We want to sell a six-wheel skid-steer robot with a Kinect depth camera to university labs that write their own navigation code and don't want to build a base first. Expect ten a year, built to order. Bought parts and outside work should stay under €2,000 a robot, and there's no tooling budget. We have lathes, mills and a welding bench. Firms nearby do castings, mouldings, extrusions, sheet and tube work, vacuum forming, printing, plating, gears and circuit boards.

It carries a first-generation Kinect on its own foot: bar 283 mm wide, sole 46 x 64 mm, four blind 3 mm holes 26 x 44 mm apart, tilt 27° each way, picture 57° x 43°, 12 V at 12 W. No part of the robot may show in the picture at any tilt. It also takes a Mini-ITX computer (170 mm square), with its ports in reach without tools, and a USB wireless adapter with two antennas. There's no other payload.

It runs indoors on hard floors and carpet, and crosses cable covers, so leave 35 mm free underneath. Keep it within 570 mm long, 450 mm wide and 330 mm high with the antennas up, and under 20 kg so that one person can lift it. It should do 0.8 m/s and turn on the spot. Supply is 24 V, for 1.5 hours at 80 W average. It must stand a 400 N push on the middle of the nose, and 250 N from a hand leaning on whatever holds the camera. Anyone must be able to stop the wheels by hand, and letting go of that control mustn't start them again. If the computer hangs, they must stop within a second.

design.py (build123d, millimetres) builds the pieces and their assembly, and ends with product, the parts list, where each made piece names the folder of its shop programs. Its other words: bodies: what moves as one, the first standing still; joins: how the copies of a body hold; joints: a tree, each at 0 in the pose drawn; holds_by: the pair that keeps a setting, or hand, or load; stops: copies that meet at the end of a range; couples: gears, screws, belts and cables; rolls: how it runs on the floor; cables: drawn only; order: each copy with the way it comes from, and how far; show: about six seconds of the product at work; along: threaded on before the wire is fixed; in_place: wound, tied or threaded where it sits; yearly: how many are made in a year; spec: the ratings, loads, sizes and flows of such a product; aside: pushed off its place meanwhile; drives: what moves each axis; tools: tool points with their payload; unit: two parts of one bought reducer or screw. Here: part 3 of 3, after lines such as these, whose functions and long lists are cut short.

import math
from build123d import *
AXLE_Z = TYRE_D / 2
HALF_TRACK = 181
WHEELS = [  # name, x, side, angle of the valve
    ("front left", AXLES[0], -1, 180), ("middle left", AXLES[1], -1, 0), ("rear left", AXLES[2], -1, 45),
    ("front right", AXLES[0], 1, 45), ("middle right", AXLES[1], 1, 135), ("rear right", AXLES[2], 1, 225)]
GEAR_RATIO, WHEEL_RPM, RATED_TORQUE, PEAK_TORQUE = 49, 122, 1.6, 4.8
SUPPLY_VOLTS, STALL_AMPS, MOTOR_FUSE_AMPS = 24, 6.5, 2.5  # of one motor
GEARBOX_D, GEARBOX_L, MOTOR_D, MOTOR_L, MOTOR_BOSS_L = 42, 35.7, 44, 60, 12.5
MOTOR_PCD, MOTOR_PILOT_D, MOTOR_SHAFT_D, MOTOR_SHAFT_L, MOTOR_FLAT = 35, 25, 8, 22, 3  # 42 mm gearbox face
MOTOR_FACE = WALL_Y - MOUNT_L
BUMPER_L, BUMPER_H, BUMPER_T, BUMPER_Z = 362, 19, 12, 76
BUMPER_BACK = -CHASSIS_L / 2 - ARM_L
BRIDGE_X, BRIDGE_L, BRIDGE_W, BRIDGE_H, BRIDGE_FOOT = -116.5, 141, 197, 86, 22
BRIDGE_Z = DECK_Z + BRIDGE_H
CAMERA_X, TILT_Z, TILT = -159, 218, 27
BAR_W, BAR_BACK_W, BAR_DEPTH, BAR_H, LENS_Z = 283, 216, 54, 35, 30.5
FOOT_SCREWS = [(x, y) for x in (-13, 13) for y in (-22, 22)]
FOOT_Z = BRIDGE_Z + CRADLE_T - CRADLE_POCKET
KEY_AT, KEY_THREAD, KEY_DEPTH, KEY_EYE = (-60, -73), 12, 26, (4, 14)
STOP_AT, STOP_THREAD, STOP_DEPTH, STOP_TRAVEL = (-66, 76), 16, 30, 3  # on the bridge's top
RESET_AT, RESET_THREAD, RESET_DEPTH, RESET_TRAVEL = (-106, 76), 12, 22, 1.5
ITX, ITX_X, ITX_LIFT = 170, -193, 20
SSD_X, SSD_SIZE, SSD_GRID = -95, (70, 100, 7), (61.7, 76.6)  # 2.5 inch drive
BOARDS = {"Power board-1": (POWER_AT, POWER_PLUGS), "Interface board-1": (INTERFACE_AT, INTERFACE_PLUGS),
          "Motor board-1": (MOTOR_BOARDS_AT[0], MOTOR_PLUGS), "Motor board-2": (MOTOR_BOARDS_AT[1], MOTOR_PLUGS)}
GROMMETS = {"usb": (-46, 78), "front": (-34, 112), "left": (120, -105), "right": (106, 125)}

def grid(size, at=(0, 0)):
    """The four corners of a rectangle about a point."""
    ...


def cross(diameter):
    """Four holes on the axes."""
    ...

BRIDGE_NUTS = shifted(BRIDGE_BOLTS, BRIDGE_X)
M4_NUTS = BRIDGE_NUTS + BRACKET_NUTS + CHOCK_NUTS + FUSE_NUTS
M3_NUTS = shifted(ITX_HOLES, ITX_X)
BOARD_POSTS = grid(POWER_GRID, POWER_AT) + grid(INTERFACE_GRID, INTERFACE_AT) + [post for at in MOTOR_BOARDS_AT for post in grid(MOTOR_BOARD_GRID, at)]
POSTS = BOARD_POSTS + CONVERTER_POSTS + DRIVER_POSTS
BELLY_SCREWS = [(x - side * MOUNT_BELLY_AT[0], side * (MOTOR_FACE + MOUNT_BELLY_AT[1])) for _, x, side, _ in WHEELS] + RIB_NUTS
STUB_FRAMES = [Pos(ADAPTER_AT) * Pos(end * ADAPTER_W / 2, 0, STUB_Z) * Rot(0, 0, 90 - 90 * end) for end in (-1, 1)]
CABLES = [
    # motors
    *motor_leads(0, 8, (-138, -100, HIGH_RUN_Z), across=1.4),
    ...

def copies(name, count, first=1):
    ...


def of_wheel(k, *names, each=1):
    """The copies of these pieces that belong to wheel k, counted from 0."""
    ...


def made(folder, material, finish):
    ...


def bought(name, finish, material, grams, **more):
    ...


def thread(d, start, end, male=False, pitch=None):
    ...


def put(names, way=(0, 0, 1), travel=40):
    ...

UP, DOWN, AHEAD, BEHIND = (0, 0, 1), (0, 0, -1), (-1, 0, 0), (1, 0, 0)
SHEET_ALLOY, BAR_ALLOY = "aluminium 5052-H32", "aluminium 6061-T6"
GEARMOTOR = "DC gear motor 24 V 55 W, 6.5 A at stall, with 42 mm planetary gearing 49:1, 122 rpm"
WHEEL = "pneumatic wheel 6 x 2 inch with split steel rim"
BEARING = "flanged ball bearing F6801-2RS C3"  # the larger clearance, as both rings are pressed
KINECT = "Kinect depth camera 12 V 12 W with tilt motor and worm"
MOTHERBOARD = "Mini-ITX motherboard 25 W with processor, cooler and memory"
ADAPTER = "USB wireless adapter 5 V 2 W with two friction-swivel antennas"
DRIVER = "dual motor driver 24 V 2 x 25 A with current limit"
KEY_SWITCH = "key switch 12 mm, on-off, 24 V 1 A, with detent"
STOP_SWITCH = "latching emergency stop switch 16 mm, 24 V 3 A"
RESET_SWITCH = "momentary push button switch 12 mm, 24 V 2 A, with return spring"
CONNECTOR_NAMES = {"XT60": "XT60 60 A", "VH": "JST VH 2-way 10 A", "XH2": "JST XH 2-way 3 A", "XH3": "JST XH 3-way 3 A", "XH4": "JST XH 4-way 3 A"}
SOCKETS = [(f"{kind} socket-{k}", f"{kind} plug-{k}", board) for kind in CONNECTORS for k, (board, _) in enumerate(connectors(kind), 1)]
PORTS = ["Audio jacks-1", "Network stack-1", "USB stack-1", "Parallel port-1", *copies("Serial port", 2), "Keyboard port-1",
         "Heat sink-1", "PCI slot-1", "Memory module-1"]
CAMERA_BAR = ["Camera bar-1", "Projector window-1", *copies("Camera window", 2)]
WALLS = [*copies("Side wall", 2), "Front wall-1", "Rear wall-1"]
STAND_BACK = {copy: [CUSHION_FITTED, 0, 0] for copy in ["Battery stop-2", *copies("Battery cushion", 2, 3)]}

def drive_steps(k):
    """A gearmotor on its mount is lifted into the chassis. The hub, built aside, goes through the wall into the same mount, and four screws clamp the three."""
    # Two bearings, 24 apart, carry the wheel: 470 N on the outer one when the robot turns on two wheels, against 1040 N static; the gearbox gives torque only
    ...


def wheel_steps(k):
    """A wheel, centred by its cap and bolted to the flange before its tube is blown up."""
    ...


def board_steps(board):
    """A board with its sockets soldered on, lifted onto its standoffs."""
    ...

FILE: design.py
product = {
    "name": "Six-wheel Kinect mobile robot",
    "yearly": 10,
    "pieces": {
        "Deck": made("deck", SHEET_ALLOY, "aluminium"),
        "Side wall": made("side_wall", SHEET_ALLOY, "aluminium"),
        "Front wall": made("front_wall", SHEET_ALLOY, "aluminium"),
        "Rear wall": made("rear_wall", SHEET_ALLOY, "aluminium"),
        "Gusset": made("gusset", SHEET_ALLOY, "aluminium"),
        "Nose rib": made("nose_rib", SHEET_ALLOY, "aluminium"),
        "Belly plate": made("belly_plate", SHEET_ALLOY, "aluminium"),
        "Bumper bar": made("bumper_bar", BAR_ALLOY, "aluminium"),
        "Bumper arm": made("bumper_arm", BAR_ALLOY, "aluminium"),
        "Motor mount": made("motor_mount", BAR_ALLOY, "aluminium"),
        "Bearing housing": made("bearing_housing", BAR_ALLOY, "aluminium"),
        "Wheel shaft": made("wheel_shaft", "structural steel S355", "zinc steel"),
        "Wheel flange": made("wheel_flange", "mild steel S235", "zinc steel"),
        "Hub cap": made("hub_cap", "free-cutting steel 11SMnPb30", "blackened steel"),
        "Bridge": made("bridge", SHEET_ALLOY, "aluminium"),
        "Battery bracket": made("battery_bracket", SHEET_ALLOY, "aluminium"),
        "Battery stop": made("battery_stop", SHEET_ALLOY, "aluminium"),
        "Battery pad": made("battery_pad", "foam", "black foam"),
        "Battery cushion": made("battery_cushion", "foam", "black foam"),
        "Camera cradle": made("camera_cradle", "PA12", "#262426 plastic"),
        "Cable comb": made("cable_comb", "PA12", "#262426 plastic"),
        "Power board": made("power_board", "FR4", "green plastic"),
        "Interface board": made("interface_board", "FR4", "green plastic"),
        "Motor board": made("motor_board", "FR4", "green plastic"),
        **{f"{kind} {half}": bought(f"{name} {part}", "yellow plastic" if kind == "XT60" else "white plastic", "PA6", 3.5 if kind == "XT60" else 0.6)
           for kind, name in CONNECTOR_NAMES.items() for half, part in (("socket", "board connector"), ("plug", "cable connector"))},
        "Gearbox": bought(GEARMOTOR, "blackened steel", "steel", 190, threads=[thread(4, (x, y, 0), (x, y, -7.5)) for x, y in cross(MOTOR_PCD)]),
        "Gearbox output": bought(GEARMOTOR, "steel", "steel", 100),
        "Motor can": bought(GEARMOTOR, "#4f7a3a paint", "steel", 230),
        "Armature": bought(GEARMOTOR, "copper", "steel", 140),
        "Encoder": bought(GEARMOTOR, "black plastic", "ABS", 35),  # only the front two gearmotors are ordered with it
        "Bearing outer ring": bought(BEARING, "steel", "bearing steel 100Cr6", 5),
        "Bearing inner ring": bought(BEARING, "steel", "bearing steel 100Cr6", 2),
        "Circlip": bought("circlip DIN 471 12 x 1", "blackened steel", "spring steel", 0.5, flexible=True),
        "Inner rim": bought(WHEEL, "zinc steel", "steel", 68),
        "Outer rim": bought(WHEEL, "zinc steel", "steel", 68),
        "Tyre": bought(WHEEL, "#262422 rubber", "rubber NR", 215),
        "Inner tube": bought(WHEEL, "black rubber", "rubber", 50),
        "Valve stem": bought(WHEEL, "#3a332a plastic", "brass", 5),
        # The foot has four plain blind holes, in which the screws form their own thread
        "Camera foot": bought(KINECT, "#1b1a1c plastic", "ABS", 140, threads=[thread(3, (x, y, FOOT_Z - TILT_Z), (x, y, FOOT_Z - TILT_Z + 9)) for x, y in FOOT_SCREWS]),
        "Camera bar": bought(KINECT, "#1b1a1c plastic", "ABS", 430),
        "Projector window": bought(KINECT, "#35606a plastic", "acrylic", 0.4),
        "Camera window": bought(KINECT, "#3c3a3c plastic", "acrylic", 0.4),
        "Camera splitter": bought("Kinect USB and 12 V splitter", "black plastic", "ABS", 25),
        "Wireless adapter": bought(ADAPTER, "#1b1a1c plastic", "ABS", 16),
        "Antenna stub": bought(ADAPTER, "#1b1a1c plastic", "ABS", 3),
        "Antenna whip": bought(ADAPTER, "#232326 plastic", "ABS", 5),
        "USB socket": bought("USB type A extension socket", "#4a515c plastic", "PVC", 14),
        "USB plug": bought("USB type A plug", "#232326 plastic", "PVC", 7),
        "Cable tie": bought("cable tie 4.8 mm", "white plastic", "PA6", 1, flexible=True),
        "Wire tie": bought("cable tie 2.5 mm", "white plastic", "PA6", 0.2, flexible=True),
        "Wire saddle": bought("push-in wire saddle clip for a 4.8 mm hole", "white plastic", "PA6", 0.6),
        "Key switch": bought(KEY_SWITCH, "chrome", "zinc", 16, threads=[thread(KEY_THREAD, (0, 0, 0), (0, 0, -12), True, 1)]),
        "Key": bought(KEY_SWITCH, "nickel", "brass", 6),
        "Key ring": bought("split key ring 12 mm", "steel", "spring steel", 0.3),
        "Key switch nut": bought("panel nut M12 x 1", "chrome", "brass", 1.2, threads=[thread(KEY_THREAD, (0, 0, 0), (0, 0, 2.5), pitch=1)]),
        "Stop switch": bought(STOP_SWITCH, "yellow plastic", "PA6", 14, threads=[thread(STOP_THREAD, (0, 0, 0), (0, 0, -12), True, 1)]),
        "Stop button": bought(STOP_SWITCH, "red plastic", "PA6", 5),
        "Stop switch nut": bought("panel nut M16 x 1", "chrome", "brass", 2.8, threads=[thread(STOP_THREAD, (0, 0, 0), (0, 0, 3), pitch=1)]),
        "Reset switch": bought(RESET_SWITCH, "chrome", "brass", 9, threads=[thread(RESET_THREAD, (0, 0, 0), (0, 0, -12), True, 1)]),
        "Reset button": bought(RESET_SWITCH, "blue plastic", "PA6", 0.3),
        "Reset switch nut": bought("panel nut M12 x 1", "chrome", "brass", 1.2, threads=[thread(RESET_THREAD, (0, 0, 0), (0, 0, 2.5), pitch=1)]),
        "Charge socket": {"bought": "JACK 5.5x2.1"},
        "Charge socket nut": {"bought": "ISO4035 M8x1"},
        "Battery": bought("sealed lead-acid battery 12 V 9 Ah", "#1d1c1e plastic", "ABS", 2700),
        "Battery fuse": bought("blade fuse holder with cap and fuse 32 V 40 A", "black plastic", "PA6", 12),
        "Positive spade": bought("insulated spade receptacle 6.3 mm", "#b02a25 plastic", "PVC", 1.5),
        "Negative spade": bought("insulated spade receptacle 6.3 mm, black", "black plastic", "PVC", 1.5),
        "Motherboard": bought(MOTHERBOARD, "#1f5a45 plastic", "FR4", 190),
        "Audio jacks": bought(MOTHERBOARD, "#8f9484 plastic", "PA6", 12),
        "Network stack": bought(MOTHERBOARD, "steel", "steel", 16),
        "USB stack": bought(MOTHERBOARD, "steel", "steel", 12),
        "Parallel port": bought(MOTHERBOARD, "#8a2c5c plastic", "PA6", 18),
        "Serial port": bought(MOTHERBOARD, "#7d7466 plastic", "PA6", 8),
        "Keyboard port": bought(MOTHERBOARD, "#b8a888 plastic", "PA6", 6),
        "Heat sink": bought(MOTHERBOARD, "#18181a paint", "aluminium", 120),
        "PCI slot": bought(MOTHERBOARD, "#c2cfc0 plastic", "PA6", 10),
        "Memory module": bought(MOTHERBOARD, "#23402f plastic", "FR4", 25),
        "Computer supply": bought("plug-in ATX supply 6 to 34 V 90 W", "#6b4a2a plastic", "FR4", 45),
        "Solid state drive": bought("2.5 inch solid state drive 5 V 2 W", "#2b2b30 paint", "aluminium", 60, threads=[thread(3, (x, y, 0), (x, y, 5)) for x, y in grid(SSD_GRID)]),
        "Driver heat sink": bought(DRIVER, "aluminium", "aluminium", 55),
        "Motor driver": bought(DRIVER, "#20242a plastic", "FR4", 41),
        "Converter": bought("potted DC converter 24 V to 12 V 3 A", "aluminium", "aluminium", 85),
        "Grommet": bought("rubber grommet 22 mm", "black rubber", "rubber", 1.5),
        "Motherboard standoff": bought("hexagon standoff M3 x 20, male and female", "nickel", "brass", 4,
                                       threads=[thread(3, (0, 0, 0), (0, 0, -5), True), thread(3, (0, 0, ITX_LIFT), (0, 0, ITX_LIFT - 10))]),
        "Clinch nut M4": {"bought": "CLINCH M4"},
        "Rib nut": {"bought": "CLINCH M4"},
        "Clinch nut M3": {"bought": "CLINCH M3"},
        "Press standoff": {"bought": "STANDOFF M3x9"},
        "Arm screw": {"bought": "ISO7380 M5x12", "finish": "zinc steel"},
        "Bumper screw": {"bought": "ISO10642 M5x20", "finish": "zinc steel"},
        "Motor screw": {"bought": "ISO4762 M4x12", "finish": "zinc steel"},
        "Wall screw": {"bought": "ISO7380 M4x16", "finish": "zinc steel"},
        "Cap screw": {"bought": "ISO10642 M6x12", "finish": "blackened steel"},
        "Wheel bolt": {"bought": "ISO4017 M5x10"},
        "Driver screw": {"bought": "ISO7380 M3x12", "finish": "zinc steel"},
        **{name: {"bought": "ISO7380 M3x6", "finish": "zinc steel"} for name in ("Board screw", "Converter screw", "Drive screw", "Motherboard screw")},
        **{name: {"bought": "ISO7380 M4x8", "finish": "zinc steel"} for name in ("Stop screw", "Fuse screw", "Bracket screw", "Bridge screw", "Belly screw")},
        "Cradle screw": {"bought": "ISO7380 M3x20", "finish": "blackened steel"},
        "Cradle nut": {"bought": "ISO10511 M3"},
        "Foot screw": {"bought": "ISO7380 M3x16"},
    },
    "bodies": {
        "chassis": ["Deck-1"],
        **{name + " wheel": of_wheel(k, "Wheel shaft", "Wheel flange", "Tyre", "Inner tube", "Valve stem", "Hub cap", "Cap screw", "Circlip", "Gearbox output",
                                     "Inner rim", "Outer rim") + of_wheel(k, "Bearing inner ring", each=2) + of_wheel(k, "Wheel bolt", each=4)
           for k, (name, *_) in enumerate(WHEELS)},
        **{name + " rotor": of_wheel(k, "Armature") for k, (name, *_) in enumerate(WHEELS)},
        "camera": CAMERA_BAR,
        "front antenna": ["Antenna stub-1", "Antenna whip-1"],
        "rear antenna": ["Antenna stub-2", "Antenna whip-2"],
        "key": ["Key-1", "Key ring-1"],
        "stop button": ["Stop button-1"],
        "reset button": ["Reset button-1"],
    },
    # The wheel bolts, cap screws and all other screws in metal threads without a lock nut are set with medium threadlocker, which no join lists
    "joins": [
        # TIG stitch welds at the tabs
        *[[piece, "Deck-1", "weld"] for piece in WALLS + copies("Gusset", 4)],
        *[[side, end, "weld"] for side in WALLS[:2] for end in WALLS[2:]],
        *[[gusset, WALLS[k % 2], "weld"] for k, gusset in enumerate(copies("Gusset", 4))],
        *[["Nose rib-1", wall, "weld"] for wall in WALLS[:3]],  # dressed flush underneath, where the belly plate lies
        # TIG fillet round each shaft
        *[of_wheel(k, "Wheel flange", "Wheel shaft") + ["weld"] for k in range(6)],
        # each bearing's flange lies on its end of the housing; the shaft's shoulder and the circlip hold the pair
        *[[f"Bearing {ring} ring-{k + 1}", f"{seat}-{k // 2 + 1}", "press"] for ring, seat in (("outer", "Bearing housing"), ("inner", "Wheel shaft")) for k in range(12)],
        *[of_wheel(k, "Circlip", "Wheel shaft") + ["snap"] for k in range(6)],
        # self-clinching: the sheet flows into an undercut in each shank
        *[[piece, "Deck-1", "press"] for piece in copies("Clinch nut M4", len(M4_NUTS)) + copies("Clinch nut M3", len(M3_NUTS)) + copies("Press standoff", len(POSTS))],
        *[[nut, "Nose rib-1", "press"] for nut in copies("Rib nut", 2)],
        *[[piece, "Deck-1", "snap"] for piece in copies("Grommet", len(GROMMETS)) + copies("Wire saddle", 2)],
        *[[socket, board, "solder"] for socket, _, board in SOCKETS],
        # plugs, held by their contact springs and pulled by hand
        *[[f"{pole} spade-{k}", f"Battery-{k}", "press"] for pole in ("Positive", "Negative") for k in (1, 2)],
        ["USB plug-1", "Network stack-1", "press"], ["USB plug-2", "USB stack-1", "press"], ["Wireless adapter-1", "USB socket-1", "press"],
        ["Computer supply-1", "Motherboard-1", "press"], *[[plug, socket, "press"] for socket, plug, _ in SOCKETS],
        # adhesive tape, which can be peeled off again
        ["Camera splitter-1", "Bridge-1", "glue"], ["Cable comb-1", "Deck-1", "glue"],
        *[[pad, "Battery bracket-1", "glue"] for pad in copies("Battery pad", 2)],
        *[[cushion, on, "glue"] for cushion, on in zip(copies("Battery cushion", 4), ("Battery-2", "Battery-2", "Battery stop-2", "Battery stop-2"))],
        # a ratchet cable tie
        ["Cable tie-1", "USB socket-1", "tie"], ["Cable tie-1", "Bridge-1", "tie"],
        ["Key ring-1", "Key-1", "linked"],
    ],
    "joints": [
        *[{"name": name, "type": "hinge", "on": "chassis", "moves": name + " wheel", "at": [x, side * HALF_TRACK, AXLE_Z], "axis": [0, -1, 0]} for name, x, side, _ in WHEELS],
        *[{"name": name + " motor", "type": "hinge", "on": "chassis", "moves": name + " rotor", "at": [x, side * (MOTOR_FACE - GEARBOX_L - MOTOR_L / 2), AXLE_Z], "axis": [0, -1, 0]}
          for name, x, side, _ in WHEELS],
        {"name": "camera tilt", "type": "hinge", "on": "chassis", "moves": "camera", "at": [CAMERA_X, 0, TILT_Z], "axis": [0, 1, 0], "range": [-TILT, TILT]},
        # Each whip also folds at a friction knuckle, which is left at its lean
        *[{"name": name + " swivel", "type": "hinge", "on": "chassis", "moves": name, "at": list(f.position), "axis": [1, 0, 0], "range": [0, 90],
           "holds_by": [stub, "Wireless adapter-1"]} for name, f, stub in zip(("front antenna", "rear antenna"), STUB_FRAMES, copies("Antenna stub", 2))],
        {"name": "key turn", "type": "hinge", "on": "chassis", "moves": "key", "at": [*KEY_AT, BRIDGE_Z], "axis": [0, 0, 1], "range": [0, 90], "holds_by": ["Key-1", "Key switch-1"]},
        {"name": "stop press", "type": "slide", "on": "chassis", "moves": "stop button", "at": [*STOP_AT, BRIDGE_Z], "axis": [0, 0, -1], "range": [0, STOP_TRAVEL],
         "holds_by": ["Stop button-1", "Stop switch-1"]},
        {"name": "reset press", "type": "slide", "on": "chassis", "moves": "reset button", "at": [*RESET_AT, BRIDGE_Z], "axis": [0, 0, -1], "range": [0, RESET_TRAVEL],
         "holds_by": ["Reset button-1", "Reset switch-1"]},
    ],
    "stops": [
        *[{"joint": name + " antenna swivel", "at": at, "between": [stub, "Wireless adapter-1"]} for name, stub in zip(("front", "rear"), copies("Antenna stub", 2)) for at in (0, 90)],
        *[{"joint": "key turn", "at": at, "between": ["Key-1", "Key switch-1"]} for at in (0, 90)],
        *[{"joint": "stop press", "at": at, "between": ["Stop button-1", "Stop switch-1"]} for at in (0, STOP_TRAVEL)],
        *[{"joint": "reset press", "at": at, "between": ["Reset button-1", "Reset switch-1"]} for at in (0, RESET_TRAVEL)],
    ],
    "couples": [{"follows": name + " motor", "drive": name, "ratio": GEAR_RATIO, "between": of_wheel(k, "Armature", "Gearbox output"), "unit": True} for k, (name, *_) in enumerate(WHEELS)],
    "drives": [
        *[{"joint": name, "by": of_wheel(k, "Motor can", "Armature"), "rated": RATED_TORQUE, "peak": PEAK_TORQUE, "speed": WHEEL_RPM * 6} for k, (name, *_) in enumerate(WHEELS)],
        {"joint": "camera tilt", "by": ["Camera foot-1", "Camera bar-1"], "rated": 0.15, "peak": 0.3, "speed": 20},
    ],
    "tools": [{"on": "Camera bar-1", "at": [CAMERA_X - BAR_DEPTH / 2, 0, TILT_Z + LENS_Z], "payload_kg": 0}],  # it only looks, and carries no load
    "rolls": {"along": [-1, 0, 0], "wheels": [[name, f"Tyre-{k + 1}"] for k, (name, *_) in enumerate(WHEELS)]},
    "cables": CABLES,
    "order": [
        {"put": ["Deck-1"]},
        put(copies("Clinch nut M4", len(M4_NUTS)) + copies("Clinch nut M3", len(M3_NUTS)), DOWN), put(copies("Press standoff", len(POSTS))),
        put(copies("Gusset", 4), DOWN), put("Side wall-1", (0, -1, 0)), put("Side wall-2", (0, 1, 0)), put("Front wall-1", AHEAD), put("Rear wall-1", BEHIND),
        {"group": "rib", "steps": [{"put": ["Nose rib-1"]}, put(copies("Rib nut", 2))]}, put("@rib", DOWN),
        put(copies("Grommet", len(GROMMETS)) + copies("Wire saddle", 2)),
        put("Charge socket-1", BEHIND), put("Charge socket nut-1", AHEAD),
        put(copies("Bumper arm", 3), AHEAD), put(copies("Arm screw", 3), BEHIND), put("Bumper bar-1", AHEAD), put(copies("Bumper screw", 3), AHEAD),
        *[step for k in range(6) for step in drive_steps(k)],
        *[step for k in range(6) for step in wheel_steps(k)],
        put(["Driver heat sink-1", "Motor driver-1"], DOWN, 60), put(copies("Driver screw", 4), DOWN), put("Cable comb-1", DOWN, 60),
        put("Solid state drive-1"), put(copies("Drive screw", 4), DOWN),
        *[step for board in BOARDS for step in board_steps(board)],
        put("Converter-1", DOWN, 60), put(copies("Board screw", len(BOARD_POSTS)) + copies("Converter screw", 2), DOWN),
        put("Battery stop-1"), put(copies("Stop screw", 2)), put(copies("Battery fuse", 2)), put(copies("Fuse screw", 2)),
        # The rear stop stands back while the batteries go in, and is pushed against them before it is screwed down
        put("Battery stop-2"), put(copies("Battery cushion", 2, 3), AHEAD),
        {"put": ["Battery-2"], "path": [[2, 0, 0], [0, 0, 80]], "aside": STAND_BACK}, put(copies("Battery cushion", 2), (0, -1, 0)),
        {"put": ["Battery-1"], "path": [[2, -5, 0], [0, 0, 80]], "aside": STAND_BACK}, put(copies("Stop screw", 2, 3)),
        {"group": "bracket", "steps": [{"put": ["Battery bracket-1"]}, put(copies("Battery pad", 2), DOWN, 80)]}, put("@bracket", UP, 80), put(copies("Bracket screw", 4)),
        put(copies("Motherboard standoff", 4)), {"put": ["Motherboard-1", *PORTS], "path": [[-10, 0, 0], [0, 0, 60]]}, put(copies("Motherboard screw", 4)), put("Computer supply-1"),
        {"group": "bridge", "steps": [
            {"put": ["Bridge-1"]}, put("Camera cradle-1"), put(copies("Cradle screw", 4)), put(copies("Cradle nut", 4), DOWN),
            put(["Camera foot-1", *CAMERA_BAR]), put(copies("Foot screw", 4), DOWN), put("Camera splitter-1", DOWN),
            put(["Key switch-1", "Key-1"]), put("Key switch nut-1", DOWN), {"put": ["Key ring-1"], "in_place": "opened"},
            put(["Stop switch-1", "Stop button-1"]), put("Stop switch nut-1", DOWN), put(["Reset switch-1", "Reset button-1"]), put("Reset switch nut-1", DOWN)]},
        put("@bridge", UP, 100), put(copies("Bridge screw", len(BRIDGE_NUTS))),
        put("USB socket-1", (0, -1, 0), 20), {"put": ["Cable tie-1"], "in_place": "tied"},

        put(["Wireless adapter-1", *copies("Antenna stub", 2), *copies("Antenna whip", 2)]), put(copies("USB plug", 2), AHEAD, 20),
        # The leads are plugged in last, with the battery fuses out
        put([plug for _, plug, _ in SOCKETS], DOWN), {"put": ["Wire tie-1"], "in_place": "tied"}, put("Belly plate-1", DOWN, 60), put(copies("Belly screw", len(BELLY_SCREWS)), DOWN),
        put(copies("Positive spade", 2) + copies("Negative spade", 2), BEHIND, 15),
    ],
    "show": [
        {"move": {"key turn": 90}, "seconds": 0.4},
        {"move": {"reset press": RESET_TRAVEL}, "seconds": 0.2},
        {"move": {"reset press": 0}, "seconds": 0.2},
        {"move": {"camera tilt": 22}, "seconds": 0.8},
        {"move": {"roll": 450, "camera tilt": 0}, "seconds": 2},
        {"move": {"camera tilt": -22}, "seconds": 0.8},
        {"move": {"roll": 0, "camera tilt": 0}, "seconds": 2},
    ],
    "spec": {"grams": 19000, "size": [512, 407, 294], "volts": SUPPLY_VOLTS, "watts": 80, "run_hours": 1.5,
             "loads": [{"on": "Bumper bar-1", "newtons": 400, "way": [1, 0, 0], "at": [BUMPER_BACK - BUMPER_T, 0, BUMPER_Z]},
                       {"on": "Bridge-1", "newtons": 250, "way": [0, 0, -1], "at": [BRIDGE_X + 30, 0, BRIDGE_Z]},
                       {"joint": "front left", "newton_metres": PEAK_TORQUE}]},
}
